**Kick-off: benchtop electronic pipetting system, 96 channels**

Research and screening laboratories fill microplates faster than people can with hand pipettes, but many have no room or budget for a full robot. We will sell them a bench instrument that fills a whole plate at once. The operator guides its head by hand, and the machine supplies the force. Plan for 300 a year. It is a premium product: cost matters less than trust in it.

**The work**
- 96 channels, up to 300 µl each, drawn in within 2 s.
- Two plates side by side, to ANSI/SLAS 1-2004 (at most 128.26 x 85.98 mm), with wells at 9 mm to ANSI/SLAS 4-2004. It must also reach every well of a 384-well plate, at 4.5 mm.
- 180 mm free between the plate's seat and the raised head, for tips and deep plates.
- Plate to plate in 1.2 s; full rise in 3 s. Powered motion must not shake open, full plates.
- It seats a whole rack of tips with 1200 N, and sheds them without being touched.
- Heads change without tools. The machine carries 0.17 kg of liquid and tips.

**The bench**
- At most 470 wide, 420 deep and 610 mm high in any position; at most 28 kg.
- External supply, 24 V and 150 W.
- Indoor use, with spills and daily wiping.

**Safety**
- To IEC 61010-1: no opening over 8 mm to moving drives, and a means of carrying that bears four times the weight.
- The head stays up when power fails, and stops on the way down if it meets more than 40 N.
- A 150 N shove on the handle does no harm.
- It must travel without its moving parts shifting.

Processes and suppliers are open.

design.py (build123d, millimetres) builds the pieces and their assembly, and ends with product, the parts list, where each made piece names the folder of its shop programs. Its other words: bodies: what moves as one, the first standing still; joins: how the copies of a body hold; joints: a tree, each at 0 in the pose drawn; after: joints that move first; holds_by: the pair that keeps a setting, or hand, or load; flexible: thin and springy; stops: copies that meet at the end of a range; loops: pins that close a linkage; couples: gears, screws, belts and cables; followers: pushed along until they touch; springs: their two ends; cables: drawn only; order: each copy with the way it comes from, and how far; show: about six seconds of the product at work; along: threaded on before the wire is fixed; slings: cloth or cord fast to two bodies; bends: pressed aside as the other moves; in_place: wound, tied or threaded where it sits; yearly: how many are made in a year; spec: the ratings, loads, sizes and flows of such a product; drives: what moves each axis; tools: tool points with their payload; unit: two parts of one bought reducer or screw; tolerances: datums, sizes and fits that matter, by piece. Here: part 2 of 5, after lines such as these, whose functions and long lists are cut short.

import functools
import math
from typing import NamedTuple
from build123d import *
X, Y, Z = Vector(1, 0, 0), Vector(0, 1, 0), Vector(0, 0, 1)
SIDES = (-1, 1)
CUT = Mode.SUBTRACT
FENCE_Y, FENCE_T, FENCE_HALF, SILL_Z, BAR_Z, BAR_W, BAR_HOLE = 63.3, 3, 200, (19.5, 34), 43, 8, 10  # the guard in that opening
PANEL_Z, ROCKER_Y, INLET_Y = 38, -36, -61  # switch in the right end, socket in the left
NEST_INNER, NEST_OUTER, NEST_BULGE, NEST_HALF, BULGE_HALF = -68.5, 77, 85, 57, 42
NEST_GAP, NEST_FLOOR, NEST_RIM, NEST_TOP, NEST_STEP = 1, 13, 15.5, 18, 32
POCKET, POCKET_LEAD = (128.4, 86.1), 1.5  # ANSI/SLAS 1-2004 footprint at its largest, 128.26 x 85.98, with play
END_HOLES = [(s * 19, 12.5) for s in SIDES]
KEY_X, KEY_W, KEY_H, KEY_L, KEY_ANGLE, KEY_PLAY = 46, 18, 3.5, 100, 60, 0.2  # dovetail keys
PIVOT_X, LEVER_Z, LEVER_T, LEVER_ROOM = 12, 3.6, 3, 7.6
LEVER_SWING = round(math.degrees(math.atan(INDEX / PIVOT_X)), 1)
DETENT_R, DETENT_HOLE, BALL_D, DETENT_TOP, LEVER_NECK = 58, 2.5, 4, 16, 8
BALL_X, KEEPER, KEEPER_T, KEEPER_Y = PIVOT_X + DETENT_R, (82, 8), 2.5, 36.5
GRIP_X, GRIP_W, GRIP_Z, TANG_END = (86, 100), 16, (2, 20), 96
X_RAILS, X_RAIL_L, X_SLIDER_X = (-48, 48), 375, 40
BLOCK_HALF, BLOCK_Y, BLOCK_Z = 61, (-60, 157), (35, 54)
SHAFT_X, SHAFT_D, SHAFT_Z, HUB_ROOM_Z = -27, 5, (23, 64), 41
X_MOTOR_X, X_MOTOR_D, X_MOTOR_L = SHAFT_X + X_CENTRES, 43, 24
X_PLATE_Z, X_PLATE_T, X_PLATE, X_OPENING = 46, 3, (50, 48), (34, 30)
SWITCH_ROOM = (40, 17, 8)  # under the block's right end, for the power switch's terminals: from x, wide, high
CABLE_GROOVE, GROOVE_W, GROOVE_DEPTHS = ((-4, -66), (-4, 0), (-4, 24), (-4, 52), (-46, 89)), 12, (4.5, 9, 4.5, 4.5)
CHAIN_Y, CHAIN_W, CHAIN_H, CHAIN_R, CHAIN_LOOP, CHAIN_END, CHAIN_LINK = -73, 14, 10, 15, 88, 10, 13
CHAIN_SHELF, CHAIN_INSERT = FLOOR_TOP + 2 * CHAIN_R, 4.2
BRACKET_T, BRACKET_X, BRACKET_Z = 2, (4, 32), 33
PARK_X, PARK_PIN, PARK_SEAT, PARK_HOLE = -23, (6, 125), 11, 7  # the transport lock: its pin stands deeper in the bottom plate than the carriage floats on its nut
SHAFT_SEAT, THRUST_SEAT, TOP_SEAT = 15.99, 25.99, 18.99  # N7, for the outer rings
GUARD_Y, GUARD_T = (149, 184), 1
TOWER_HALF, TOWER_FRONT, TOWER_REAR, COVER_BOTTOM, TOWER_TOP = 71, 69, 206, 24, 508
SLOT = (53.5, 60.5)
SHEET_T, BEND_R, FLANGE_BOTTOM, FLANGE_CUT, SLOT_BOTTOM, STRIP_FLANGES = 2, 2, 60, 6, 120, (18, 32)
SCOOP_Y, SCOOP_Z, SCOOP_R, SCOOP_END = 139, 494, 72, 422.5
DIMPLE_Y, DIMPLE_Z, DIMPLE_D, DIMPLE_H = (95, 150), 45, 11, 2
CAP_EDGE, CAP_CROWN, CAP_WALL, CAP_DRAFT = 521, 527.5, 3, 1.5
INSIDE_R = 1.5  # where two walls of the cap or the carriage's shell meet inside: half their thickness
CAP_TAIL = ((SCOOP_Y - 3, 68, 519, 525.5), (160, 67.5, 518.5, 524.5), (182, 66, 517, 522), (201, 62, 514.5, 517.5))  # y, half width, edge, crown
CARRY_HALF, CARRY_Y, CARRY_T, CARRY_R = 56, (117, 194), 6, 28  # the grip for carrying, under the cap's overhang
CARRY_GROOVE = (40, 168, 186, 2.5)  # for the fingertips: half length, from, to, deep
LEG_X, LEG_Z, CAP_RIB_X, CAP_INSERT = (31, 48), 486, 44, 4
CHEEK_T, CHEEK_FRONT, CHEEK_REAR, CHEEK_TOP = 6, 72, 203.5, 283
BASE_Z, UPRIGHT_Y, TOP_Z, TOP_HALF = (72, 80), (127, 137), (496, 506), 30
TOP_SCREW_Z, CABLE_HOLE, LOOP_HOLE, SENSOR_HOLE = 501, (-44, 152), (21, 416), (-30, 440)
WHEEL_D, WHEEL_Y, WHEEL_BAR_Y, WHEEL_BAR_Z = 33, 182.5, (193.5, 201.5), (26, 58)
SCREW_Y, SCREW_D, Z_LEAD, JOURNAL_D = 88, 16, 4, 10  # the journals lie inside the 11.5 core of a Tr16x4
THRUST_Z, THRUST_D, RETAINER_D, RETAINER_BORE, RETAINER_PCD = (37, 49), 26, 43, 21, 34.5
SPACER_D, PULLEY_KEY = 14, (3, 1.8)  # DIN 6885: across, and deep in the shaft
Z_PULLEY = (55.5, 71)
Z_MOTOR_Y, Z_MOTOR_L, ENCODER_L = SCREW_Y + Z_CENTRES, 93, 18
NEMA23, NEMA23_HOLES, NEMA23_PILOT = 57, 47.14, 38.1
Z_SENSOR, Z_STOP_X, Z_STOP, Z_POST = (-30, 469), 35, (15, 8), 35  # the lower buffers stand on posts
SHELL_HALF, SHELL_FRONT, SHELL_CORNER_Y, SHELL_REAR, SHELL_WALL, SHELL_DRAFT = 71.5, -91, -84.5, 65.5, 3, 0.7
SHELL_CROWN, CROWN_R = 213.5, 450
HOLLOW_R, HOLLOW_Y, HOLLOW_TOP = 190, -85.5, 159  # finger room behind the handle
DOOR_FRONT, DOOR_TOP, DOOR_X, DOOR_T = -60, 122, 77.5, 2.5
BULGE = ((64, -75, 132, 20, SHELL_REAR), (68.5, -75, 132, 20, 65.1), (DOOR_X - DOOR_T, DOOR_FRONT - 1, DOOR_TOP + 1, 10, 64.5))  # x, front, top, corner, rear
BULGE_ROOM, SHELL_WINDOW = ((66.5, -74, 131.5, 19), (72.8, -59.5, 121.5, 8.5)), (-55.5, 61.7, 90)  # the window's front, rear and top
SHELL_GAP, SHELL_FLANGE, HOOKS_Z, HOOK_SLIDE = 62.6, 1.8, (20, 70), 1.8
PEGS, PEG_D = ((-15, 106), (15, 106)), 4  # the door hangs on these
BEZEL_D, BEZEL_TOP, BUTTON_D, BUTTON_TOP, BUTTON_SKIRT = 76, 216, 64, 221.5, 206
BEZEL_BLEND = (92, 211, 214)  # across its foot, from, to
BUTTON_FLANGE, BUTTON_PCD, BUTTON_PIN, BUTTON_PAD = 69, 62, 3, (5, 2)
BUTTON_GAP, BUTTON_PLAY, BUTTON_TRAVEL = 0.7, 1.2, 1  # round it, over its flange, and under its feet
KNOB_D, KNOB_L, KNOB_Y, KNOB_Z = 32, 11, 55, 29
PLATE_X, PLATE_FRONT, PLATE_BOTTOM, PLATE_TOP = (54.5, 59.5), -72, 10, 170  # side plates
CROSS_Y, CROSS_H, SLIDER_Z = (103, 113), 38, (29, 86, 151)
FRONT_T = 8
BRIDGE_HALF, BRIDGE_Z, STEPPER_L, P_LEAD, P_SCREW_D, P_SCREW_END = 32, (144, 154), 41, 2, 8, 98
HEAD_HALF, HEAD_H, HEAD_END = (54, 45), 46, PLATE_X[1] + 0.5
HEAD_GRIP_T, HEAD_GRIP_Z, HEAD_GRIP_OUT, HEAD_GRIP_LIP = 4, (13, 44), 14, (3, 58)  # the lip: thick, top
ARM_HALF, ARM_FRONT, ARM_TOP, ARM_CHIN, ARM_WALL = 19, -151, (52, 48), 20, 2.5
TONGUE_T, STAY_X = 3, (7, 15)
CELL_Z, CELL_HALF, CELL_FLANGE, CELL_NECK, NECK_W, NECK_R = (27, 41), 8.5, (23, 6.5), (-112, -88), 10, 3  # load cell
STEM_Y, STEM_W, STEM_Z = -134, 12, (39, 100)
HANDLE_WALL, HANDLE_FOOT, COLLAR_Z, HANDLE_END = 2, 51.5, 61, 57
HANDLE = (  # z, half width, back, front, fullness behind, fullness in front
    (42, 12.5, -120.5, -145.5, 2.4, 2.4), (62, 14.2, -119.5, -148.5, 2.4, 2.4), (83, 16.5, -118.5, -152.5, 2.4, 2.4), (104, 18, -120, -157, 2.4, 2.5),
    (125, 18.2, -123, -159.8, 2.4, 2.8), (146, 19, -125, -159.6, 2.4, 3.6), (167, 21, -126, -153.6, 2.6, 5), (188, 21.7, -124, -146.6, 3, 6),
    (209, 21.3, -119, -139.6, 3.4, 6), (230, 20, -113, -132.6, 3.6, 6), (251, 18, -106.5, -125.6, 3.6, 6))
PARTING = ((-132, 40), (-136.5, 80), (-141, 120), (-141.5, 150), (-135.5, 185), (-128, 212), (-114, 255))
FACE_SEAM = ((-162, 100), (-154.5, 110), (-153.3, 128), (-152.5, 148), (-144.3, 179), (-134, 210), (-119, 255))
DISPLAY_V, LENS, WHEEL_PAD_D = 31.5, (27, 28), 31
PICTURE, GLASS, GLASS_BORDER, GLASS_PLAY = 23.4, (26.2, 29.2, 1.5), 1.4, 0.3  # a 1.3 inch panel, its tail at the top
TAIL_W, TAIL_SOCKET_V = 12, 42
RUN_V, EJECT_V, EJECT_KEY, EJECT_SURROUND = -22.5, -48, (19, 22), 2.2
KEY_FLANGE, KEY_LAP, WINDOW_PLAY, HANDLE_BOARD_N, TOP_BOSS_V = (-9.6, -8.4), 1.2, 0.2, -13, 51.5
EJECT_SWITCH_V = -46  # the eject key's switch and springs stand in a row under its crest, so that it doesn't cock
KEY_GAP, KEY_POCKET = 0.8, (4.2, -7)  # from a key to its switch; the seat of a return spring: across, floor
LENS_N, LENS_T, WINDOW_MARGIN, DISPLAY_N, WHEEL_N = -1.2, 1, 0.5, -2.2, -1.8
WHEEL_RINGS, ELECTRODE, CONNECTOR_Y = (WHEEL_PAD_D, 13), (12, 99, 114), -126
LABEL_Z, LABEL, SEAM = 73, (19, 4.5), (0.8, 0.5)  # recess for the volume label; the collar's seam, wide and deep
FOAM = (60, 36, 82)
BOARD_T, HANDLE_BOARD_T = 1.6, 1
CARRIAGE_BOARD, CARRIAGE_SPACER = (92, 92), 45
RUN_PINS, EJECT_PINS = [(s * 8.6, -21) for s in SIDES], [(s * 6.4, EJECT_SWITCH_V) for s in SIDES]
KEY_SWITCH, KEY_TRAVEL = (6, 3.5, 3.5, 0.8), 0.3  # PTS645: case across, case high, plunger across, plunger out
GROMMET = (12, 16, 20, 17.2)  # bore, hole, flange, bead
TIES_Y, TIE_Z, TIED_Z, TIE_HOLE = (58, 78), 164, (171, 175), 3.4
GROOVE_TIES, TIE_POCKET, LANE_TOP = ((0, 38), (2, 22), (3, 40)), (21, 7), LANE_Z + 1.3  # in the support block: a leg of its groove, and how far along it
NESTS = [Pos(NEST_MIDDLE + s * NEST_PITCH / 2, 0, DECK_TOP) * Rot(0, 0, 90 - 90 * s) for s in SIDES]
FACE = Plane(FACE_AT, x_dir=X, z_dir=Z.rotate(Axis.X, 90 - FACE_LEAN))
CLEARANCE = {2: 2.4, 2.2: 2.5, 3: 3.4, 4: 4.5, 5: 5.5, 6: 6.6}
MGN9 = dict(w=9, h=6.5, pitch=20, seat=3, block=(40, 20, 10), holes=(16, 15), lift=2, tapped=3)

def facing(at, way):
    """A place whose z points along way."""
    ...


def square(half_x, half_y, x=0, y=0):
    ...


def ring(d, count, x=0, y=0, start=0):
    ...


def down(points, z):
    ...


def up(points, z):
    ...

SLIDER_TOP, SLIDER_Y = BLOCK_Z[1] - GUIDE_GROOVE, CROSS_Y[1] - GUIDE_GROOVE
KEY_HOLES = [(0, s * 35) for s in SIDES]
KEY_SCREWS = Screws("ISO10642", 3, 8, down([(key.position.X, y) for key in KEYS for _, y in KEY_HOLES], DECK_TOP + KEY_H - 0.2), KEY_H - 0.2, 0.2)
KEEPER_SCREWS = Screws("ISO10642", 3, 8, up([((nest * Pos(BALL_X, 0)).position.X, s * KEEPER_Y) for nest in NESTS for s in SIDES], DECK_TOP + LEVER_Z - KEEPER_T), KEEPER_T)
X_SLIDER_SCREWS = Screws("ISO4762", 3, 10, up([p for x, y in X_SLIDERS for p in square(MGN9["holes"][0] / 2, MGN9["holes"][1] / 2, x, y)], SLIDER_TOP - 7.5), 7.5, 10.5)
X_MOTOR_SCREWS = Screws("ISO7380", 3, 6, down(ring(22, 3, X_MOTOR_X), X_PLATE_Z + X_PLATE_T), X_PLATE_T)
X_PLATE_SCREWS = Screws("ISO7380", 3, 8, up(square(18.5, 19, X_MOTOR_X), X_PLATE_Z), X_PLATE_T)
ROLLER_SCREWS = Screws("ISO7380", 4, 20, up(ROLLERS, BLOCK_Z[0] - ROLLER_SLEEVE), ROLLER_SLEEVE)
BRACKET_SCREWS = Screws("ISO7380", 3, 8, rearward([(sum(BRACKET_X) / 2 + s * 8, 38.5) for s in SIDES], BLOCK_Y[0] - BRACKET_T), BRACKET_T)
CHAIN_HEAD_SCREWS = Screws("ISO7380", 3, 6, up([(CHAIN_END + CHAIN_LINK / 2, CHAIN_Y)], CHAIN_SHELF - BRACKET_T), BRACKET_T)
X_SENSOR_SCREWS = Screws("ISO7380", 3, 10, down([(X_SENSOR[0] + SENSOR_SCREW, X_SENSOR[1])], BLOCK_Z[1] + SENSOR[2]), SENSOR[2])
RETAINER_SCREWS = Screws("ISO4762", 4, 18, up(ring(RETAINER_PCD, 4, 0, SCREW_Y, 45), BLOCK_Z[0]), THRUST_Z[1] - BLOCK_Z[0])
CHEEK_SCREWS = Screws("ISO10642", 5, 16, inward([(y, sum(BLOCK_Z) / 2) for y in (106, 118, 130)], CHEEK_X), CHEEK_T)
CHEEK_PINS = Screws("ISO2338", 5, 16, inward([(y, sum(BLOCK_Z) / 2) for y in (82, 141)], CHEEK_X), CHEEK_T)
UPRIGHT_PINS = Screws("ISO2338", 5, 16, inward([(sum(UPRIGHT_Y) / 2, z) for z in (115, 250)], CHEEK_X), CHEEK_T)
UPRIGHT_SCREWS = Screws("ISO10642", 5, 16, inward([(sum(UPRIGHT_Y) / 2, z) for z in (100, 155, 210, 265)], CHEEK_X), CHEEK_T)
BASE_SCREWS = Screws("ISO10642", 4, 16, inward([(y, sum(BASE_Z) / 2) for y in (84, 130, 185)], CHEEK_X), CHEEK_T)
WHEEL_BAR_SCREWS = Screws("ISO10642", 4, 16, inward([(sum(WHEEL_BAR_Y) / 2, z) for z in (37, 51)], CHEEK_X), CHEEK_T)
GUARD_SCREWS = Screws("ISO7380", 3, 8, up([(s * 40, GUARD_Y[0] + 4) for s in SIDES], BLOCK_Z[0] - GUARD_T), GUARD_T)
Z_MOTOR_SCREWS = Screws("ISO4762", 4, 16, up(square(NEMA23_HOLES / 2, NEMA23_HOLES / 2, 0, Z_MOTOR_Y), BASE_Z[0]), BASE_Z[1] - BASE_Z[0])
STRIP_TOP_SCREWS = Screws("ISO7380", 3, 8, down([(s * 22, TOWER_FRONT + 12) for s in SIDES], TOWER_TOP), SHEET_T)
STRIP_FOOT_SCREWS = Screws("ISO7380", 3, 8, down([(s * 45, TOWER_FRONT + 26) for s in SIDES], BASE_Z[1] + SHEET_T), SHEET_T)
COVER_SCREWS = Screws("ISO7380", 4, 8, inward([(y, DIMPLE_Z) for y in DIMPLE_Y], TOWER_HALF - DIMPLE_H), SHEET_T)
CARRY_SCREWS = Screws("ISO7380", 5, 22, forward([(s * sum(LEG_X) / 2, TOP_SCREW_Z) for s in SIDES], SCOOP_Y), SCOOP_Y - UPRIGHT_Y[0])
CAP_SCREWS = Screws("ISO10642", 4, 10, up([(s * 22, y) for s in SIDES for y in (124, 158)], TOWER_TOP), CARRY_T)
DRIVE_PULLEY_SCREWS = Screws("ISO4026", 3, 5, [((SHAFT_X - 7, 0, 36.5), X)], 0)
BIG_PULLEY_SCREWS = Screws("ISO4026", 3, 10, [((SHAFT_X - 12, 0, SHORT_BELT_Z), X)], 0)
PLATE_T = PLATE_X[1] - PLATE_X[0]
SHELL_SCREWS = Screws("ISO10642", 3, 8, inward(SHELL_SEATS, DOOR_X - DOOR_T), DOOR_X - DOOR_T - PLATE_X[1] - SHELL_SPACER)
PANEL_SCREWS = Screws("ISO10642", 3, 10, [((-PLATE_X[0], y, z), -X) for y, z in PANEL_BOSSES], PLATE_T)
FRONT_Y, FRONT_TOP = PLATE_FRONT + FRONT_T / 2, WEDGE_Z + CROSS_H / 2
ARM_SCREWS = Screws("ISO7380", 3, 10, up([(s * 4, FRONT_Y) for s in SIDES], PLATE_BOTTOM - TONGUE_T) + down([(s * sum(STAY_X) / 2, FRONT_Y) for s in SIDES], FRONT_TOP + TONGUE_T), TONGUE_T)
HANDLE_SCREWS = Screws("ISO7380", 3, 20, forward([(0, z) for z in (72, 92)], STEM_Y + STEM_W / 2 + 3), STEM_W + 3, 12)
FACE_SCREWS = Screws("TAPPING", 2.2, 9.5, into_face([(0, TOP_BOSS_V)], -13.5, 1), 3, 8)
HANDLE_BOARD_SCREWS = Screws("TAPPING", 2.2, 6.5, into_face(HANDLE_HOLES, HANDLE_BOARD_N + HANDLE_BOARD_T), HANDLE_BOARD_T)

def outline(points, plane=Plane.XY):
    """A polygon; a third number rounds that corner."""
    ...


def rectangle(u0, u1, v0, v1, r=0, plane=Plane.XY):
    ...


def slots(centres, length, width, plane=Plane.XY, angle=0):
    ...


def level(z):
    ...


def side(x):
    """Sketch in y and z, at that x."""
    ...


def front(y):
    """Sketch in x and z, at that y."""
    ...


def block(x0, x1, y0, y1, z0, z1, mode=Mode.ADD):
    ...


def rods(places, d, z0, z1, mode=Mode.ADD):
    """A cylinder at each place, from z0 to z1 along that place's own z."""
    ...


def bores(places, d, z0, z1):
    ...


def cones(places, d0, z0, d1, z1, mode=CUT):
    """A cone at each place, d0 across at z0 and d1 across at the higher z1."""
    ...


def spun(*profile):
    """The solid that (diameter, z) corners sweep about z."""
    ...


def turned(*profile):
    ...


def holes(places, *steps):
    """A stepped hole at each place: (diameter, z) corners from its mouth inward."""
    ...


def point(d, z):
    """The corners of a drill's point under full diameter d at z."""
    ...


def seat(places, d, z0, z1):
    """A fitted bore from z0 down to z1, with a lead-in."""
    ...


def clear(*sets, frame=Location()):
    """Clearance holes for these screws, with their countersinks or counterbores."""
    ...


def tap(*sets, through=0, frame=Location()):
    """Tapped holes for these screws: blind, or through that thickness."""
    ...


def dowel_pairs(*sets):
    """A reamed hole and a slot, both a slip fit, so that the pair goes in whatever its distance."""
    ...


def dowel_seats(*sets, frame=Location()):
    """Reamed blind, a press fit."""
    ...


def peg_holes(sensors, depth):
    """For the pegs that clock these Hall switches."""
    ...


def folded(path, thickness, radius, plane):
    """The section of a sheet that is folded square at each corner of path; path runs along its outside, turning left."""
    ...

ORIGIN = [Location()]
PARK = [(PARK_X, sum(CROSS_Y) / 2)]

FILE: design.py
# ---- Nests


def dovetail(x, z0, play, y):
    """The section of a key from z0 up, grown by play on each flank."""
    half = lambda z: KEY_W / 2 + play - (KEY_H - z) / math.tan(math.radians(KEY_ANGLE))
    return outline([(x - half(z0), z0), (x + half(z0), z0), (x + half(KEY_H), KEY_H), (x - half(KEY_H), KEY_H)], front(y))


def make_nest_key():
    with BuildPart() as key:
        extrude(dovetail(0, 0, 0, 0), KEY_L / 2, both=True)
        block(-KEY_W / 2 + 0.3, KEY_W / 2 - 0.3, -KEY_L, KEY_L, 0, KEY_H, Mode.INTERSECT)
        clear(KEY_SCREWS._replace(seats=down(KEY_HOLES, KEY_SCREWS.grip)))
    return key.part


LOW_LEAD_END = NEST_STEP - 4.5


def make_nest():
    swing = math.radians(LEVER_SWING)
    stop = (NEST_BULGE - 2 - PIVOT_X) * math.tan(swing) + LEVER_NECK / 2 / math.cos(swing)  # the lever's neck meets the notch here
    reach, x, y = stop + 6 * math.tan(swing), POCKET[0] / 2, POCKET[1] / 2
    with BuildPart() as nest:
        with BuildSketch(level(NEST_GAP)) as plan:
            with BuildLine():
                Polyline((NEST_OUTER, BULGE_HALF), (NEST_OUTER, NEST_HALF), (NEST_INNER, NEST_HALF), (NEST_INNER, -NEST_HALF), (NEST_OUTER, -NEST_HALF), (NEST_OUTER, -BULGE_HALF))
                ThreePointArc((NEST_OUTER, -BULGE_HALF), (NEST_BULGE, 0), (NEST_OUTER, BULGE_HALF))
            make_face()
            fillet(plan.vertices().filter_by(lambda v: abs(v.Y) > BULGE_HALF + 1), 2)
            fillet(plan.vertices().filter_by(lambda v: abs(abs(v.Y) - BULGE_HALF) < 0.01), 12)
        extrude(amount=NEST_TOP - NEST_GAP)
        block(NEST_INNER, NEST_STEP, -NEST_HALF, NEST_HALF, NEST_RIM, NEST_TOP, CUT)
        block(-x, x, -y, y, NEST_FLOOR, NEST_TOP, CUT)
        for top, end in ((NEST_TOP, x), (NEST_RIM, LOW_LEAD_END)):  # a lead-in on each height of the rim
            loft([rectangle(-x - k, end + k, -y - k, y + k, k + 0.8, level(top - POCKET_LEAD + k)) for k in (-0.5, POCKET_LEAD + 0.5)], ruled=True, mode=CUT)
        bores(square(x - 2, y - 2), 7, NEST_FLOOR, NEST_TOP)
        holes([facing((NEST_BULGE, *at), X) for at in END_HOLES], (4.2, 0), *point(4.2, -7))
        for s in SIDES:
            extrude(dovetail(s * KEY_X, NEST_GAP, KEY_PLAY, 0), NEST_HALF, both=True, mode=CUT)
        block(-2.25, 2.25, -NEST_HALF, NEST_HALF, NEST_GAP, NEST_GAP + 1.5, CUT)
        room = [(-10, 11, 3.5), (22, 11), (62, 31, 3.5), (78, 31, 3.5), (78, stop - 5 * math.tan(swing)), (NEST_BULGE + 4, reach)]  # for the lever
        extrude(outline([(u, -v, *r) for u, v, *r in room] + room[::-1], level(NEST_GAP)), LEVER_ROOM - NEST_GAP, mode=CUT)
        bores([(PIVOT_X, 0)], 3, LEVER_ROOM, NEST_FLOOR)
        bores(ORIGIN, 4.5, LEVER_ROOM, NEST_FLOOR)
        bores([(BALL_X, 0)], BALL_D + 0.2, LEVER_ROOM, DETENT_TOP)
        extrude(slots([(BALL_X, 0)], KEEPER[0] + 0.6, KEEPER[1] + 0.6, level(NEST_GAP), 90), LEVER_Z - NEST_GAP, mode=CUT)
        tap(KEEPER_SCREWS, frame=NESTS[1].inverse())
    return nest.part


def make_lever_keeper():
    """Bridges the lever's room and bears the push of the detent."""
    with BuildPart() as keeper:
        extrude(slots([(0, 0)], *KEEPER, angle=90), KEEPER_T)
        clear(KEEPER_SCREWS._replace(seats=up([(0, s * KEEPER_Y) for s in SIDES], 0)))
    return keeper.part


def make_index_lever():
    """About its pivot: a slot for the deck's pin, and a sector with a hole for each of the three positions."""
    half = [(-PIVOT_X - 7, 5.5, 3), (8, 5.5), (DETENT_R - 6, 14.5, 3), (DETENT_R + 4.5, 14.5, 2), (DETENT_R + 4.5, LEVER_NECK / 2, 1.5), (TANG_END - PIVOT_X, LEVER_NECK / 2, 1)]
    with BuildPart() as lever:
        extrude(outline([(u, -v, *r) for u, v, *r in half] + half[::-1]), LEVER_T)
        extrude(slots([(-PIVOT_X, 0)], 7, 4.2), LEVER_T, mode=CUT)
        bores(ORIGIN, 4.1, 0, LEVER_T)
        bores([Rot(0, 0, k * LEVER_SWING) * Pos(DETENT_R, 0) for k in (-1, 0, 1)], DETENT_HOLE, 0, LEVER_T)
    return lever.part


def make_lever_grip():
    with BuildPart() as grip:
        block(*GRIP_X, -GRIP_W / 2, GRIP_W / 2, *GRIP_Z)
        fillet(grip.edges(), 1.5)
        block(GRIP_X[0], TANG_END, -LEVER_NECK / 2 - 0.1, LEVER_NECK / 2 + 0.1, LEVER_Z - 0.1, LEVER_Z + LEVER_T + 0.1, CUT)
        block(GRIP_X[0], GRIP_X[1] - 2.5, 2.5 - GRIP_W / 2, GRIP_W / 2 - 2.5, LEVER_Z + LEVER_T + 2.5, GRIP_Z[1] - 2.5, CUT)  # cored out
    return grip.part


# ---- Tower covers


def cover_path(s):
    return [(s * x, y) for x, y in ((SLOT[1], TOWER_FRONT), (TOWER_HALF, TOWER_FRONT), (TOWER_HALF, TOWER_REAR), (0, TOWER_REAR))][::s]


def make_tower_cover(s):
    """One half; the two are butt welded down the back and ground flush."""
    dimples = [p for p in COVER_SCREWS.places if p.position.X * s > 0]
    with BuildPart() as cover:  # whole, it would close round the brake's punch
        extrude(folded(cover_path(s), SHEET_T, BEND_R, level(COVER_BOTTOM)), TOWER_TOP - COVER_BOTTOM, dir=Z)
        with BuildSketch(Plane.YZ):
            with Locations((SCOOP_Y + SCOOP_R, SCOOP_Z)):
                Circle(SCOOP_R)
                Rectangle(2 * SCOOP_R, 40, align=(Align.CENTER, Align.MIN))
            add(rectangle(0, 300, 400, SCOOP_END), mode=CUT)
        extrude(amount=TOWER_HALF, both=True, mode=CUT)
        block(-TOWER_HALF, TOWER_HALF, TOWER_FRONT, TOWER_FRONT + FLANGE_CUT, COVER_BOTTOM, FLANGE_BOTTOM, CUT)
        cones(dimples, DIMPLE_D, -SHEET_T, DIMPLE_D + 2 * DIMPLE_H, DIMPLE_H - SHEET_T, Mode.ADD)
        cones(dimples, DIMPLE_D, 0, DIMPLE_D + 2 * DIMPLE_H, DIMPLE_H)
        clear(COVER_SCREWS)
    return cover.part


STRIP_PATH = [(TOWER_FRONT + STRIP_FLANGES[0], TOWER_TOP), (TOWER_FRONT, TOWER_TOP), (TOWER_FRONT, BASE_Z[1]), (TOWER_FRONT + STRIP_FLANGES[1], BASE_Z[1])]


def make_front_strip():
    y = STRIP_PATH[-1][0]
    with BuildPart() as strip:
        extrude(folded(STRIP_PATH, SHEET_T, BEND_R, Plane.YZ), SLOT[1] - 0.5, both=True)
        for s in SIDES:
            block(s * SLOT[0], s * SLOT[1], TOWER_FRONT, y, SLOT_BOTTOM, TOWER_TOP, CUT)
        extrude(slots([(0, y)], 2 * (y - SCREW_Y) + SCREW_D + 4, SCREW_D + 4, level(BASE_Z[1]), 90), SHEET_T, mode=CUT)  # round the lead screw
        clear(STRIP_TOP_SCREWS, STRIP_FOOT_SCREWS)
    return strip.part


SCOOP_HALF, SCOOP_ARC = TOWER_HALF - SHEET_T - 0.3, 83.5


def make_scoop_panel():
    section = rectangle(-SCOOP_HALF, SCOOP_HALF, SCOOP_Y - SHEET_T, SCOOP_Y, plane=level(SCOOP_Z))
    with BuildPart() as panel:
        extrude(section, TOWER_TOP - SCOOP_Z)
        revolve(section, Axis((0, SCOOP_Y + SCOOP_R, SCOOP_Z), X), SCOOP_ARC)
        clear(CARRY_SCREWS)
    return panel.part


def crowned(y, half, edge, crown, w):
    """A section of the cap, w inside its skin."""
    top = half - w - (edge - w - TOWER_TOP) * math.tan(math.radians(CAP_DRAFT))
    with BuildSketch(front(y)) as sketch:
        with BuildLine():
            Polyline((-top, edge - w), (w - half, TOWER_TOP), (half - w, TOWER_TOP), (top, edge - w))
            ThreePointArc((top, edge - w), (0, crown - w), (-top, edge - w))
        make_face()
        fillet(sketch.vertices().group_by(Axis.Y)[-1], 2)
    return sketch.sketch


def above_rim(*faces):
    return [e for face in faces for e in face.edges() if e.center().Z > TOWER_TOP + 1]


def cap_bodies(w):
    """The cap over the tower and its overhang, which covers the grip for carrying; or the rooms in them."""
    x, y0, y1 = TOWER_HALF + 4 - w, SCOOP_Y - (1 if w else 2.5), CAP_TAIL[-1][0] - 0.5 - w
    with BuildPart() as roof:
        extrude(crowned(TOWER_FRONT - 1, TOWER_HALF, CAP_EDGE, CAP_CROWN, w), SCOOP_Y - TOWER_FRONT + 2, dir=Y)
        extrude(rectangle(-x, x, TOWER_FRONT + w, SCOOP_Y - w, plane=level(TOWER_TOP)), 30, taper=CAP_DRAFT, mode=Mode.INTERSECT)
        ends = roof.faces().sort_by(Axis.Y)
        fillet(above_rim(ends[0], ends[-1]) if w else above_rim(ends[0]), INSIDE_R if w else 1.5)
    with BuildPart() as tail:
        loft([crowned(*row, w) for row in CAP_TAIL])
        extrude(outline([(-x, y0), (x, y0), (x, y1, 34 - w), (-x, y1, 34 - w)], level(TOWER_TOP)), 30, taper=CAP_DRAFT, mode=Mode.INTERSECT)
        if w:
            fillet(set(above_rim(*tail.faces().filter_by(lambda f: f.bounding_box().size.Y < 20))), INSIDE_R)
    return roof.part, tail.part


CAP_BOSSES = [(x, y, CAP_EDGE + (4 if y < SCOOP_Y else 1.5)) for (x, y, _), _ in CAP_SCREWS.seats]  # each ends inside the skin


def make_tower_cap():
    root, seat_z = CAP_EDGE + 2, TOWER_TOP + CARRY_T
    with BuildPart() as cap:
        add(cap_bodies(0))
        add(cap_bodies(CAP_WALL), mode=CUT)
        add(cap_notch(), mode=CUT)
        for x in (s * CAP_RIB_X for s in SIDES):  # ribs that bear on the front strip
            extrude(rectangle(x - 0.9, x + 0.9, TOWER_FRONT + 2, CARRY_Y[0] - 1, plane=level(root)), root - TOWER_TOP, dir=-Z, taper=0.6)
        for x in (s * (TOWER_HALF - SHEET_T - 1) for s in SIDES):  # lips that hold the cover's front corners apart
            extrude(rectangle(x - 0.9, x + 0.9, TOWER_FRONT + 7, TOWER_FRONT + 27, plane=level(CAP_EDGE - 2)), CAP_EDGE + 2 - TOWER_TOP, dir=-Z, taper=0.6)
        for x, y, top in CAP_BOSSES:  # bosses with inserts, which stand on the grip
            cones([(x, y)], 9, seat_z, 9.4, top, Mode.ADD)
            holes([facing((x, y, seat_z), -Z)], (5, 0), (5, -CAP_INSERT), (4.7, seat_z + 1.2 - top))
    return cap.part


def cap_notch():
    """The grip's way through the wall between the cap's two rooms."""
    x, z = CARRY_HALF + 0.5, TOWER_TOP + CARRY_T + 0.5
    with BuildPart() as notch:
        extrude(outline([(-x - 0.3, TOWER_TOP), (x + 0.3, TOWER_TOP), (x, z), (-x, z)], front(SCOOP_Y + 1)), 2 * CAP_WALL)
    return notch.part


def make_carrying_grip():
    """Bolted to the upright by two legs; it bears four times the machine's weight (IEC 61010-1), and the cap bears none."""
    (y0, y1), (half, g0, g1, deep) = CARRY_Y, CARRY_GROOVE
    with BuildPart() as grip:
        extrude(outline([(-CARRY_HALF, y0, 2), (CARRY_HALF, y0, 2), (CARRY_HALF, y1, CARRY_R), (-CARRY_HALF, y1, CARRY_R)], level(TOWER_TOP)), CARRY_T)
        for s in SIDES:
            extrude(rectangle(s * LEG_X[0], s * LEG_X[1], y0, UPRIGHT_Y[0], 1, level(LEG_Z)), TOWER_TOP - LEG_Z, dir=Z)
        extrude(slots([(0, (g0 + g1) / 2)], 2 * half, g1 - g0, level(TOWER_TOP)), deep, mode=CUT)
        tap(CARRY_SCREWS, through=UPRIGHT_Y[0] - y0)
        clear(CAP_SCREWS)
    return grip.part


# ---- Carriage covers

SHELL_LEAN = math.tan(math.radians(SHELL_DRAFT))
AT_HOLLOW = Pos(0, HOLLOW_Y) * Rot(-SHELL_DRAFT, 0, 0) * Pos(0, -HOLLOW_R)
AT_CROWN = Pos(0, 0, SHELL_CROWN) * Rot(SHELL_DRAFT, 0, 0) * Pos(0, 0, -CROWN_R) * Rot(-90, 0, 0)


def shell_plan(w, z):
    """The shell's outside at that height, or the room in it."""
    k = z * SHELL_LEAN
    half, corner, rear = SHELL_HALF - w - k, SHELL_CORNER_Y + w + k, SHELL_REAR - (SHELL_FLANGE + k if w else 0)
    with BuildSketch(level(z)) as plan:
        with BuildLine():
            Polyline((half, corner), (half, rear), (-half, rear), (-half, corner))
            ThreePointArc((-half, corner), (0, SHELL_FRONT + w + k), (half, corner))
        make_face()
        fillet(plan.vertices(), 5 - w)
    return plan.sketch


def shell_body(w):
    ends = (0, SHELL_CROWN + 10)
    with BuildPart() as body:
        loft([shell_plan(w, z) for z in ends], ruled=True)
        rods([AT_CROWN], 2 * (CROWN_R - w), -120, 120, Mode.INTERSECT)
        fillet(body.faces().sort_by(Axis.Z)[-1].edges(), INSIDE_R if w else 2)
        if w:  # the room opens toward the tower
            loft([rectangle(z * SHELL_LEAN - SHELL_GAP, SHELL_GAP - z * SHELL_LEAN, 0, SHELL_REAR + 1, plane=level(z)) for z in ends], ruled=True)
            rods([AT_CROWN], 2 * (CROWN_R - w), -120, 120, Mode.INTERSECT)
        d, top = 2 * (HOLLOW_R + w), HOLLOW_TOP + 0.6 * w
        holes([AT_HOLLOW], (d, -4), (d, top - 2), (d - 16, top + 2.5))
    return body.part


def shell_room():
    """The inside, with the side windows and the notch for the load cell."""
    y0, y1, top = SHELL_WINDOW
    leaning = lambda x: Plane((x, 0, 0), x_dir=Y, z_dir=X.rotate(Axis.Y, -math.copysign(SHELL_DRAFT, x)))
    half, z = ARM_HALF - ARM_WALL, ARM_TOP[0] - ARM_WALL
    with BuildPart() as room:
        add(shell_body(SHELL_WALL))
        for s in SIDES:
            loft([outline([(y, 0), (y1, 0), (y1 - z * SHELL_LEAN, z), (y, z, r)], leaning(s * x)) for x, y, z, r in BULGE_ROOM], ruled=True)
            extrude(outline([(y0, 0), (y1, 0), (y1 - top * SHELL_LEAN, top), (y0 + top * SHELL_LEAN, top, 5)], side(s * SHELL_GAP)), DOOR_X - SHELL_GAP, dir=s * X)
        extrude(outline([(-half - 0.6, 0), (half + 0.6, 0), (half, z, 2), (-half, z, 2)], front(PLATE_FRONT)), PLATE_FRONT - SHELL_FRONT)
    return room.part


def make_carriage_shell():
    with BuildPart() as shell:
        add(shell_body(0))
        for s in SIDES:
            loft([outline([(y, 0), (rear, 0), (rear, z), (y, z, r)], side(s * x)) for x, y, z, r, rear in BULGE], ruled=True)
        foot, low, high = BEZEL_BLEND
        turned((0, low), (foot, low), (BEZEL_D, high), (BEZEL_D - 0.4, BEZEL_TOP), (0, BEZEL_TOP))  # the ring round the button, blended into the crown
        add(shell_room(), mode=CUT)
        cones(ORIGIN, BUTTON_D + 2 * BUTTON_GAP, BUTTON_SKIRT, BUTTON_D + 2 * BUTTON_GAP + 0.4, BEZEL_TOP)
        clear(SHELL_SCREWS._replace(grip=5))
        extrude(slots([(y + HOOK_SLIDE / 2, z) for y, z in PEGS], PEG_D + HOOK_SLIDE + 0.6, PEG_D + 0.3, side(DOOR_X)), -7, mode=CUT)  # for the door's pegs
    return shell.part


def panel_plate(s):
    with BuildPart() as plate:
        extrude(outline([(DOOR_FRONT, 0, 2), (SHELL_REAR - 1.5, 0, 2), (SHELL_REAR - 1.5, DOOR_TOP, 2), (DOOR_FRONT, DOOR_TOP, 9)], side(s * (DOOR_X - DOOR_T))), DOOR_T, dir=s * X)
        fillet(plate.faces().sort_by(Axis.X)[(s > 0) * -1].edges(), 1.5)
    return plate.part


def make_side_panel():
    root = PLATE_X[0] - DOOR_X + DOOR_T
    with BuildPart() as panel:
        add(panel_plate(-1))
        cones(PANEL_SCREWS.places, 7.6, root, 7.2, -PLATE_T, Mode.ADD)  # bosses with inserts
        holes(PANEL_SCREWS.places, (4, -PLATE_T), (4, -PLATE_T - 6), (3.7, root))
    return panel.part


HOOK_W, HOOK_T = 16, 2.2


def hook_place(z):
    """The corner of the window's rim that a hook of the door goes round."""
    k = (z + HOOK_W / 2) * SHELL_LEAN
    return BULGE_ROOM[1][0] - k - 0.25, SHELL_WINDOW[0] + k + 0.1


def make_head_door():
    x = DOOR_X - DOOR_T
    knob = [facing((0, KNOB_Y, KNOB_Z), X)]
    with BuildPart() as door:
        add(panel_plate(1))
        cones([Pos(0, -1) * knob[0]], 10.2, HEAD_END + HEAD_GRIP_T, 10.6, x, Mode.ADD)  # bears on the head's grip plate; set forward, to let the door slide
        cones(knob, CLEARANCE[5] + 0.3, HEAD_END + HEAD_GRIP_T, CLEARANCE[5], DOOR_X)
        cones([facing((0, y, z), X) for y, z in PEGS], PEG_D - 0.3, x - 4, PEG_D, x, Mode.ADD)  # they carry the door while the knob is out
        for z in HOOKS_Z:  # hooks behind the shell's rim
            rim, y = hook_place(z)
            extrude(rectangle(y - HOOK_SLIDE + 0.1, y + HOOK_T, z - HOOK_W / 2, z + HOOK_W / 2, plane=side(x)), x - rim + HOOK_T, dir=-X, taper=1)
            block(rim, x, y - HOOK_SLIDE, y, z - HOOK_W, z + HOOK_W, CUT)
    return door.part


KNOB_REACH = DOOR_X - PLATE_X[0] + 8


def make_knob():
    with BuildPart() as knob:
        turned((0, -KNOB_REACH), (4, -KNOB_REACH), (5, 0.5 - KNOB_REACH), (5, 0), (10, 0), (10, 2), (KNOB_D - 1, 2), (KNOB_D, 2.5), (KNOB_D, KNOB_L - 0.5), (KNOB_D - 1, KNOB_L), (0, KNOB_L))
        bores(ring(KNOB_D + 4, 6), 10, 2, KNOB_L)  # leaves six lobes
    return knob.part


BUTTON_FLOOR = BRIDGE_Z[1] + CARRIAGE_SPACER + BOARD_T
BUTTON_SWITCHES, BUTTON_PINS = ring(BUTTON_PCD, 3, start=60), ring(BUTTON_PCD, 3)
BUTTON_SEAT = BUTTON_FLOOR + KEY_SWITCH[1] + KEY_SWITCH[3] + BUTTON_PAD[1]


def make_load_button():
    """It lies by its weight on three switches in parallel, clear of the shell, and works wherever it is pressed; a rubber pad on each switch takes the overtravel."""
    r, w = BUTTON_D / 2, 2
    with BuildPart() as flange:  # keeps it under the shell's crown
        turned((BUTTON_D - 1, BUTTON_SKIRT), (BUTTON_FLANGE, BUTTON_SKIRT), (BUTTON_FLANGE, SHELL_CROWN), (BUTTON_D - 1, SHELL_CROWN))
        rods([Pos(0, 0, -BUTTON_PLAY) * AT_CROWN], 2 * (CROWN_R - SHELL_WALL), -BUTTON_D, BUTTON_D, Mode.INTERSECT)
    with BuildPart() as button:
        with BuildSketch(Plane.XZ):
            with BuildLine():
                Polyline((r, BEZEL_TOP + 1.5), (r, BUTTON_SKIRT), (r - 2 * w, BUTTON_SKIRT), (r - w, BUTTON_SKIRT + w), (r - w, BEZEL_TOP))
                TangentArc((0, BUTTON_TOP - w), (r - w, BEZEL_TOP), tangent=(1, 0))
                TangentArc((0, BUTTON_TOP), (r, BEZEL_TOP + 1.5), tangent=(1, 0))
                Line((0, BUTTON_TOP - w), (0, BUTTON_TOP))
            make_face()
        revolve(axis=Axis.Z)
        add(flange.part)
        rods(BUTTON_SWITCHES, BUTTON_FLANGE - BUTTON_PCD - 0.2, BUTTON_SKIRT, BUTTON_SEAT + 1)  # seats of the pads
        bores(BUTTON_SWITCHES, BUTTON_PAD[0] + 0.2, BUTTON_SKIRT, BUTTON_SEAT)
        rods(BUTTON_PINS, 5.5, BUTTON_FLOOR + BUTTON_TRAVEL, BUTTON_SKIRT)  # feet that land on the board, and spare the switches
        rods(BUTTON_PINS, BUTTON_PIN, BUTTON_FLOOR - 3.5, BUTTON_SKIRT)  # guided in the board
    return button.part


def arm_body(w):
    """The handle's bracket, or the room inside it."""
    plan = lambda z, y: outline([(w - ARM_HALF, -70), (w - ARM_HALF, y + w, 15 - w), (ARM_HALF - w, y + w, 15 - w), (ARM_HALF - w, -70)], level(z))
    with BuildPart() as body:
        loft([plan(-2, ARM_FRONT + 5), plan(ARM_TOP[0] + 2, ARM_FRONT)], ruled=True)
        with BuildSketch(Plane.YZ):
            with BuildLine():
                Polyline((ARM_FRONT - 2, ARM_CHIN + 2 + w), (ARM_FRONT - 2, ARM_TOP[1] - w), (HOLLOW_Y + 6, ARM_TOP[0] - w), (HOLLOW_Y + 6, w))
                ThreePointArc((HOLLOW_Y + 6, w), (-118, 8 + w), (ARM_FRONT - 2, ARM_CHIN + 2 + w))
            make_face()
        extrude(amount=ARM_HALF + 1, both=True, mode=Mode.INTERSECT)
        if not w:
            fillet(body.edges().filter_by(lambda e: e.center().Y < HOLLOW_Y + 5 and e.bounding_box().size.Z < 19), 2.4)
    return body.part


def make_bracket_cover():
    with BuildPart() as cover:
        add(arm_body(0))
        add(arm_body(ARM_WALL), mode=CUT)
        rods([(0, HOLLOW_Y - HOLLOW_R)], 2 * HOLLOW_R - 0.4, -2, ARM_TOP[0] + 2, Mode.INTERSECT)
        y, end, low, high, t = HOLLOW_Y, PLATE_FRONT + FRONT_T, PLATE_BOTTOM, FRONT_TOP, TONGUE_T
        tongue = [(y - 5, 2.5), (y + 4, 2.5), (PLATE_FRONT - 3, low - t), (end, low - t), (end, low), (PLATE_FRONT - 4, low), (y + 3, 2.5 + t), (y - 5, 2.5 + t)]
        stay = [(y - 14, high + 2), (y - 8, high - 2), (PLATE_FRONT - 5, high - 2), (PLATE_FRONT - 1, high), (end, high), (end, high + t), (PLATE_FRONT - 3, high + t), (PLATE_FRONT - 7, high + 1), (y - 1.5, high + 1), (y - 1.5, high + 2)]
        extrude(outline(tongue, Plane.YZ), ARM_HALF - ARM_WALL - 0.3, both=True)  # under the front plate
        for s in SIDES:  # over it
            extrude(outline(stay, side(s * STAY_X[0])), STAY_X[1] - STAY_X[0], dir=s * X)
        clear(ARM_SCREWS)
        bores([(0, STEM_Y)], 23, CELL_Z[1], ARM_TOP[0])
        bores([(0, STEM_Y)], 11, 0, CELL_Z[0])
    return cover.part


# ---- Handle


def handle_section(z, half, back, face, n_back, n_face, w):
    """A full oval, w inside the handle's skin."""
    mid, deep, points = (back + face) / 2, (back - face) / 2 - w * 1.04, []
    for k in range(32):
        a = math.tau * k / 32
        n = n_back if math.cos(a) > 0 else n_face
        reach = (abs(math.sin(a)) ** n + abs(math.cos(a)) ** n) ** (-1 / n)
        points.append((reach * (half - w) * math.sin(a), mid + reach * deep * math.cos(a), z))
    return Wire([Edge.make_spline([Vector(p) for p in points], periodic=True, parameters=list(range(33)))])


@functools.cache
def handle_body(w):
    with BuildPart() as body:
        add(Solid.make_loft([handle_section(*row, w) for row in HANDLE]))
        rods([FACE.location * Pos(0, HANDLE_END - 180)], 360 - 2 * w, -80, 40, Mode.INTERSECT)
        block(-30, 30, -170, -100, 0, HANDLE_FOOT + w, CUT)
    return body.part


def ahead_of(seam):
    """All that lies in front of a line in the handle's side view."""
    with BuildPart() as room:
        with BuildSketch(Plane.YZ):
            with BuildLine():
                Spline(*seam)
                Polyline(seam[-1], (-180, seam[-1][1]), (-180, seam[0][1]), seam[0])
            make_face()
        extrude(amount=30, both=True)
    return room.part

@functools.cache
def handle_skin():
    with BuildPart() as marks:
        block(-30, 30, -170, -100, COLLAR_Z - SEAM[0] / 2, COLLAR_Z + SEAM[0] / 2)
        extrude(slots([(0, LABEL_Z)], *LABEL, front(STEM_Y), 90), 30)
        add(handle_body(SEAM[1]), mode=CUT)
    with BuildPart() as skin:
        add(handle_body(0))
        add(marks.part, mode=CUT)
        add(handle_body(HANDLE_WALL), mode=CUT)
        extrude(rectangle(-STEM_W / 2 - 0.2, STEM_W / 2 + 0.2, STEM_Y - STEM_W / 2 - 0.2, STEM_Y + STEM_W / 2 + 0.2, plane=level(HANDLE_FOOT)), HANDLE_WALL, mode=CUT)
        block(-4.5, 4.5, STEM_Y, STEM_Y + STEM_W / 2 + 4.2, HANDLE_FOOT, HANDLE_FOOT + HANDLE_WALL, CUT)  # way for the lead and its plug
    return skin.part


def handle_bosses(places, d, z0, z1):
    """Bosses that end inside the handle's wall."""
    with BuildPart() as bosses:
        rods(places, d, z0, z1)
        add(handle_body(HANDLE_WALL / 2), mode=Mode.INTERSECT)
    return bosses.part


def make_handle_back():
    bosses = [handle_bosses(HANDLE_SCREWS.places, 9.5, -3, 15), handle_bosses(FACE_SCREWS.places, 7.5, -FACE_SCREWS.grip, 10),
              handle_bosses(HANDLE_BOARD_SCREWS.places + [FACE.location * Pos(0, EJECT_SWITCH_V, HANDLE_BOARD_N + HANDLE_BOARD_T)], 5, -HANDLE_BOARD_T, -36)]  # the last backs the eject switch
    with BuildPart() as back:
        add(handle_skin())
        add(ahead_of(PARTING), mode=CUT)
        add(bosses)
        clear(HANDLE_SCREWS, FACE_SCREWS)
        bores(HANDLE_BOARD_SCREWS.places, 1.7, -HANDLE_BOARD_T, -HANDLE_BOARD_SCREWS.length - 0.7)
    return back.part


def make_handle_front():
    bosses = handle_bosses(HANDLE_SCREWS.places, 8, -HANDLE_SCREWS.grip, -35)
    with BuildPart() as shell:
        add(handle_skin())
        add(ahead_of(PARTING), mode=Mode.INTERSECT)
        add(ahead_of(FACE_SEAM), mode=CUT)
        add(bosses)
        bores(HANDLE_SCREWS.places, 4, -HANDLE_SCREWS.grip, -HANDLE_SCREWS.length - 2)
    return shell.part


def run_key_plan(play, plane):
    """A crescent under the touch wheel."""
    with BuildSketch(plane) as plan:
        with Locations((0, -12)):
            Ellipse(15.5 + play, 16.5 + play)
        Circle(WHEEL_PAD_D / 2 + 2 - play, mode=CUT)
        add(rectangle(-20, 20, -13.5 + play, 10), mode=CUT)
        fillet(plan.vertices().filter_by(lambda v: abs(v.X) > 1), 0.6 + play)
    return plan.sketch


def eject_key_plan(play, plane):
    (w, h), v = EJECT_KEY, EJECT_V
    return outline([(-w / 2 - play, v - h / 2 - play, 8 + play), (w / 2 + play, v - h / 2 - play, 8 + play), (w / 2 + play, v + h / 2 + play, 4 + play), (-w / 2 - play, v + h / 2 + play, 4 + play)], plane)


def key_rim(plan, z0, z1, at=Plane.XY, play=0):
    """A key's outline with its lap, where the handle has room for it: the key's flange, and the collar that it bears on."""
    with BuildPart() as rim:
        extrude(plan(KEY_LAP + play, at.offset(z0)), z1 - z0, dir=at.z_dir)
        extrude(rectangle(-12, 12, EJECT_V + 1 - play, 0, plane=at.offset(z0)), z1 - z0, dir=at.z_dir, mode=Mode.INTERSECT)
    return rim.part


def display_plan(size, lap, plane, v=DISPLAY_V):
    w, h = size[0] / 2 + lap, size[1] / 2 + lap
    return rectangle(-w, w, v - h, v + h, 0.3 + lap, plane)


GLASS_V = DISPLAY_V - PICTURE / 2 - GLASS_BORDER + GLASS[1] / 2
GLASS_TOP, GLASS_BACK = GLASS_V + GLASS[1] / 2, DISPLAY_N - GLASS[2]


def make_handle_face():
    """Closed over the touch wheel, which senses through it, and by a bonded lens over the display, which is bonded in a frame behind its window."""
    boss = handle_bosses(FACE_SCREWS.places, 5.5, -FACE_SCREWS.grip, -20)
    with BuildPart() as collars:
        add([key_rim(plan, KEY_FLANGE[1], 0, FACE) for plan in (run_key_plan, eject_key_plan)])
        extrude(display_plan(GLASS, GLASS_PLAY + KEY_LAP, FACE.offset(GLASS_BACK), GLASS_V), -GLASS_BACK, dir=FACE.z_dir)
        add(handle_body(HANDLE_WALL / 2), mode=Mode.INTERSECT)
    with BuildPart() as surround:  # a shallow dish round the eject key
        extrude(eject_key_plan(EJECT_SURROUND, FACE.offset(-16)), 20, dir=FACE.z_dir)
        add(handle_body(SEAM[1]), mode=CUT)
    with BuildPart() as face:
        add(handle_skin())
        add(ahead_of(FACE_SEAM), mode=Mode.INTERSECT)
        add([boss, collars.part])
        add(surround.part, mode=CUT)
        add(key_rim(eject_key_plan, HANDLE_BOARD_N, KEY_FLANGE[1], FACE, WINDOW_PLAY), mode=CUT)
        bores(FACE_SCREWS.places, 1.7, -FACE_SCREWS.grip, -FACE_SCREWS.length - 0.7)
        for window in (display_plan((PICTURE, PICTURE), WINDOW_MARGIN, FACE.offset(-16)), run_key_plan(WINDOW_PLAY, FACE.offset(-16)), eject_key_plan(WINDOW_PLAY, FACE.offset(-16))):
            extrude(window, 20, dir=FACE.z_dir, mode=CUT)
        extrude(display_plan(LENS, WINDOW_PLAY, FACE.offset(LENS_N)), 4, dir=FACE.z_dir, mode=CUT)
        for pocket in (display_plan(GLASS, GLASS_PLAY, FACE.offset(DISPLAY_N), GLASS_V), display_plan((TAIL_W, 1), GLASS_PLAY, FACE.offset(DISPLAY_N), GLASS_TOP)):  # the second for the tail's fold
            extrude(pocket, 4, dir=-FACE.z_dir, mode=CUT)
        bores([FACE.location], WHEEL_PAD_D + 2 * WINDOW_PLAY, -9, WHEEL_N)
        with Locations(FACE.location):
            add([spun((d - 0.8, -0.7), (d + 0.8, -0.7), (d + 0.8, 2), (d - 0.8, 2)) for d in WHEEL_RINGS], mode=CUT)  # the wheel's rim and its centre key
    return face.part


def make_display_lens():
    with BuildPart() as lens:
        extrude(display_plan(LENS, 0, level(LENS_N)), LENS_T)
    return lens.part


HANDLE_BOARD_TOP = HANDLE_BOARD_N + HANDLE_BOARD_T
KEY_SEAT, KEY_STROKE = HANDLE_BOARD_TOP + KEY_SWITCH[1] + KEY_SWITCH[3] + KEY_GAP, round(KEY_GAP + KEY_TRAVEL, 1)


def key_underside(plan, v, pins):
    """A flange that two springs hold against the face, their pins, which slide in the board, and a pocket whose roof stands clear of the switch; only the switch ends the stroke."""
    add(key_rim(plan, *KEY_FLANGE))
    half = KEY_SWITCH[0] / 2 + 0.5
    block(-half, half, v - half, v + half, KEY_FLANGE[0] - 1, KEY_SEAT, CUT)
    bores(pins, KEY_POCKET[0], KEY_FLANGE[0], KEY_POCKET[1])
    rods(pins, 2, HANDLE_BOARD_N - 1, KEY_POCKET[1])


def make_run_key():
    with BuildPart() as key:
        extrude(run_key_plan(0, level(KEY_FLANGE[0])), 14)
        extrude(outline([(-32, -10), (-10, -10), (-10, -0.5), (-26, 2.5, 2), (-32, -1.5)], Plane.YZ), 20, both=True, mode=Mode.INTERSECT)
        key_underside(run_key_plan, RUN_V, RUN_PINS)
    return key.part


def make_eject_key():
    under = KEY_FLANGE[0]
    with BuildPart() as key:
        extrude(eject_key_plan(0, level(-14)), 24)
        extrude(outline([(-61, -13), (-54.5, under), (-35, under), (-35, 0), (-40, -1, 2), (-45, 8, 3.5), (-53, 3.5, 3.5), (-54, -6, 2), (-61, -9.5)], Plane.YZ), 12, both=True, mode=Mode.INTERSECT)
        key_underside(eject_key_plan, EJECT_SWITCH_V, EJECT_PINS)
    return key.part


def make_foam_pad():
    """Wedged between handle and carriage, it spares the load cell when the machine is moved; it is pulled out for work."""
    with BuildPart() as pad:
        extrude(rectangle(-FOAM[0] / 2, FOAM[0] / 2, -FOAM[1] / 2, FOAM[1] / 2, 3), FOAM[2])
    return pad.part


# ---- X carriage and tower frame


def under_groove(leg, along):
    """A place on the support block's underside, with its x across that leg of the cable groove."""
    a, b = (Vector(*p, BLOCK_Z[0]) for p in CABLE_GROOVE[leg:leg + 2])
    way = (b - a).normalized()
    return Plane(a + along * way, x_dir=way.cross(Z), z_dir=Z).location


AT_GROOVE_TIES = [under_groove(*tie) for tie in GROOVE_TIES]


def make_support_block():
    """Hangs on the X sliders, and carries the X drive, the foot of the lead screw and the tower."""
    (z0, z1), (w, h), half = BLOCK_Z, X_PLATE, MGN9["block"][1] / 2
    with BuildPart() as part:
        extrude(rectangle(-BLOCK_HALF, BLOCK_HALF, *BLOCK_Y, 2, level(z0)), z1 - z0)
        for y, play in zip(X_RAILS, (0, 0.5)):  # the front sliders lie against the wall of their groove, and the rear ones follow their rail
            block(-BLOCK_HALF, BLOCK_HALF, y - half - play, y + half + 0.5, SLIDER_TOP, z1, CUT)
        extrude(rectangle(X_MOTOR_X - w / 2 - 2.5, X_MOTOR_X + w / 2 + 2, -h / 2 - 0.5, h / 2 + 0.5, 4.5, level(z0)), X_PLATE_Z + X_PLATE_T - z0, mode=CUT)  # the motor goes in from below
        w, h = X_OPENING
        extrude(rectangle(X_MOTOR_X - w / 2, X_MOTOR_X + w / 2, -h / 2, h / 2, 8, level(z0)), z1 - z0, mode=CUT)
        x, w, h = SWITCH_ROOM
        extrude(rectangle(x, BLOCK_HALF + 5, ROCKER_Y - w / 2, ROCKER_Y + w / 2, 3.5, level(z0)), h, mode=CUT)
        for a, b, depth in [*zip(CABLE_GROOVE, CABLE_GROOVE[1:], GROOVE_DEPTHS), ((CABLE_GROOVE[0][0], 0), (X_MOTOR_X, 0), z1 - z0)]:
            with BuildSketch(level(z1 - depth)):
                with Locations(((a[0] + b[0]) / 2, (a[1] + b[1]) / 2)):
                    SlotCenterToCenter(math.dist(a, b), GROOVE_W, rotation=math.degrees(math.atan2(b[1] - a[1], b[0] - a[0])))
            extrude(amount=depth, mode=CUT)
        for at, (leg, _) in zip(AT_GROOVE_TIES, GROOVE_TIES):  # a tie goes down on each side of the leads
            extrude(slots(ORIGIN, *TIE_POCKET, Plane(at).offset(z1 - z0)), -GROOVE_DEPTHS[leg], mode=CUT)
            bores([at * Pos(s * (GROOVE_W + 1) / 2, 0) for s in SIDES], TIE_HOLE, 0, z1 - z0)
        seat([(SHAFT_X, 0)], SHAFT_SEAT, z1, z0)
        bores([(SHAFT_X, 0)], 20, z0, HUB_ROOM_Z)
        bores([(0, SCREW_Y)], RETAINER_D + 0.2, THRUST_Z[1], z1)
        seat([(0, SCREW_Y)], THRUST_SEAT, THRUST_Z[1], THRUST_Z[0])
        bores([(0, SCREW_Y)], THRUST_D - 4, z0, THRUST_Z[0])
        bores([at[:2] for at, _ in Z_MOTOR_SCREWS.seats], 10, z0, z1)  # for the key that tensions the Z belt
        bores([facing((0, FENCE_Y + FENCE_T / 2, BAR_Z), X)], BAR_HOLE, -BLOCK_HALF, BLOCK_HALF)  # for the rear guard's bar
        seat(PARK, PARK_HOLE, z1, z0)  # backs the park pin
        holes(COVER_SCREWS.places, (4.5, -COVER_SCREWS.length), *point(4.5, -COVER_SCREWS.length - 2))  # room for their tips
        clear(X_SLIDER_SCREWS, RETAINER_SCREWS)
        tap(ROLLER_SCREWS, BRACKET_SCREWS, X_SENSOR_SCREWS, CHEEK_SCREWS, GUARD_SCREWS)
        tap(X_PLATE_SCREWS, through=z1 - X_PLATE_Z - X_PLATE_T)
        dowel_seats(CHEEK_PINS)
        peg_holes(AT_SENSORS[:1], 2)
    return part.part


def make_belt_guard():
    """Shuts the way from below to the Z belt."""
    x, (y0, y1), notch = BLOCK_HALF - 0.5, GUARD_Y, WHEEL_D / 2 + 1.5
    right = [(x, y0, 2), (x, y1, 2), (notch, y1, 1), (notch, WHEEL_Y - 2.5, 1)]
    with BuildPart() as guard:
        extrude(outline(right + [(-u, v, r) for u, v, r in right[::-1]], level(BLOCK_Z[0] - GUARD_T)), GUARD_T)
        clear(GUARD_SCREWS)
    return guard.part


def make_x_motor_plate():
    """Its slots set the tension of the short belt."""
    w, h = X_PLATE[0] / 2, X_PLATE[1] / 2
    with BuildPart() as plate:
        extrude(rectangle(X_MOTOR_X - w, X_MOTOR_X + w, -h, h, 4.5, level(X_PLATE_Z)), X_PLATE_T)
        bores([(X_MOTOR_X, 0)], 12.2, X_PLATE_Z, X_PLATE_Z + X_PLATE_T)
        extrude(slots([at[:2] for at, _ in X_PLATE_SCREWS.seats], 6.4, CLEARANCE[3], level(X_PLATE_Z)), X_PLATE_T, mode=CUT)
        clear(X_MOTOR_SCREWS)
    return plate.part


SHAFT_FLAT, SHAFT_FLATS = (5, 0.5), [screws.seats[0][0][2] - SHAFT_Z[0] for screws in (DRIVE_PULLEY_SCREWS, BIG_PULLEY_SCREWS)]  # for the set screws


def make_drive_shaft():
    d, length = SHAFT_D, SHAFT_Z[1] - SHAFT_Z[0]
    with BuildPart() as shaft:
        turned((0, 0), (d - 0.8, 0), (d, 0.4), (d, length - 0.4), (d - 0.8, length), (0, length))
        for z in SHAFT_FLATS:
            block(-d, SHAFT_FLAT[1] - d / 2, -d, d, z - SHAFT_FLAT[0] / 2, z + SHAFT_FLAT[0] / 2, CUT)
    return shaft.part


BRACKET_PATH = [(BLOCK_Y[0], BRACKET_Z), (BLOCK_Y[0], CHAIN_SHELF), (CHAIN_Y - CHAIN_W / 2, CHAIN_SHELF)]


def make_chain_bracket():
    with BuildPart() as bracket:
        extrude(folded(BRACKET_PATH, BRACKET_T, BEND_R, side(BRACKET_X[0])), BRACKET_X[1] - BRACKET_X[0], dir=X)
        clear(BRACKET_SCREWS, CHAIN_HEAD_SCREWS)
    return bracket.part


AT_RETAINER = Pos(0, SCREW_Y, THRUST_Z[1])


def make_bearing_retainer():
    t = BLOCK_Z[1] - THRUST_Z[1]
    with BuildPart() as retainer:
        turned((RETAINER_BORE, 0), (RETAINER_D - 1, 0), (RETAINER_D, 0.5), (RETAINER_D, t - 0.5), (RETAINER_D - 1, t), (RETAINER_BORE, t))
        tap(RETAINER_SCREWS, through=t, frame=AT_RETAINER.inverse())
    return retainer.part


SPACER_H = Z_PULLEY[0] - THRUST_Z[1]


def make_pulley_spacer():
    """One lies between bearing and pulley, and one gives the pulley a full shoulder against the end of the screw's thread."""
    with BuildPart() as spacer:
        turned((JOURNAL_D + 0.1, 0), (SPACER_D, 0), (SPACER_D, SPACER_H), (JOURNAL_D + 0.1, SPACER_H))
    return spacer.part


def make_cheek(s):
    """Ties the upright and the base plate to the support block."""
    y0, y1, top = CHEEK_FRONT, CHEEK_REAR, CHEEK_TOP
    edge = [(y0, BLOCK_Z[0], 3), (170, BLOCK_Z[0], 10), (182, 29, 10), (y1, 29, 3), (y1, 88, 6), (UPRIGHT_Y[1] + 3, 200, 20), (UPRIGHT_Y[1] + 3, top, 3), (118, top, 10), (y0, 235, 10)]
    with BuildPart() as cheek:
        extrude(outline(edge, side(s * BLOCK_HALF)), CHEEK_T, dir=s * X)
        clear(CHEEK_SCREWS, UPRIGHT_SCREWS, BASE_SCREWS, WHEEL_BAR_SCREWS)
        tap(COVER_SCREWS, through=CHEEK_T)
        dowel_pairs(CHEEK_PINS, UPRIGHT_PINS)
    return cheek.part


Z_STOPS = [(s * Z_STOP_X, sum(CROSS_Y) / 2) for s in SIDES]


def make_base_plate():
    z0, z1 = BASE_Z
    with BuildPart() as plate:
        extrude(rectangle(-BLOCK_HALF, BLOCK_HALF, CHEEK_FRONT, CHEEK_REAR, 1, level(z0)), z1 - z0)
        bores([(0, SCREW_Y)], SCREW_D + 4, z0, z1)
        bores([CABLE_HOLE], GROMMET[1], z0, z1)
        bores(Z_STOPS, 4, z0, z1)
        bores(PARK, PARK_HOLE + 2, z0, z1)
        extrude(slots([(0, Z_MOTOR_Y)], NEMA23_PILOT + 3.1, NEMA23_PILOT + 0.1, level(z0), 90), z1 - z0, mode=CUT)
        extrude(slots([at[:2] for at, _ in Z_MOTOR_SCREWS.seats], 7.5, CLEARANCE[4], level(z0), 90), z1 - z0, mode=CUT)
        tap(BASE_SCREWS)
        tap(STRIP_FOOT_SCREWS, through=z1 - z0)
    return plate.part


AT_UPRIGHT_HOLES = [facing((x, UPRIGHT_Y[0], z), Y) for x, z in (LOOP_HOLE, SENSOR_HOLE)]
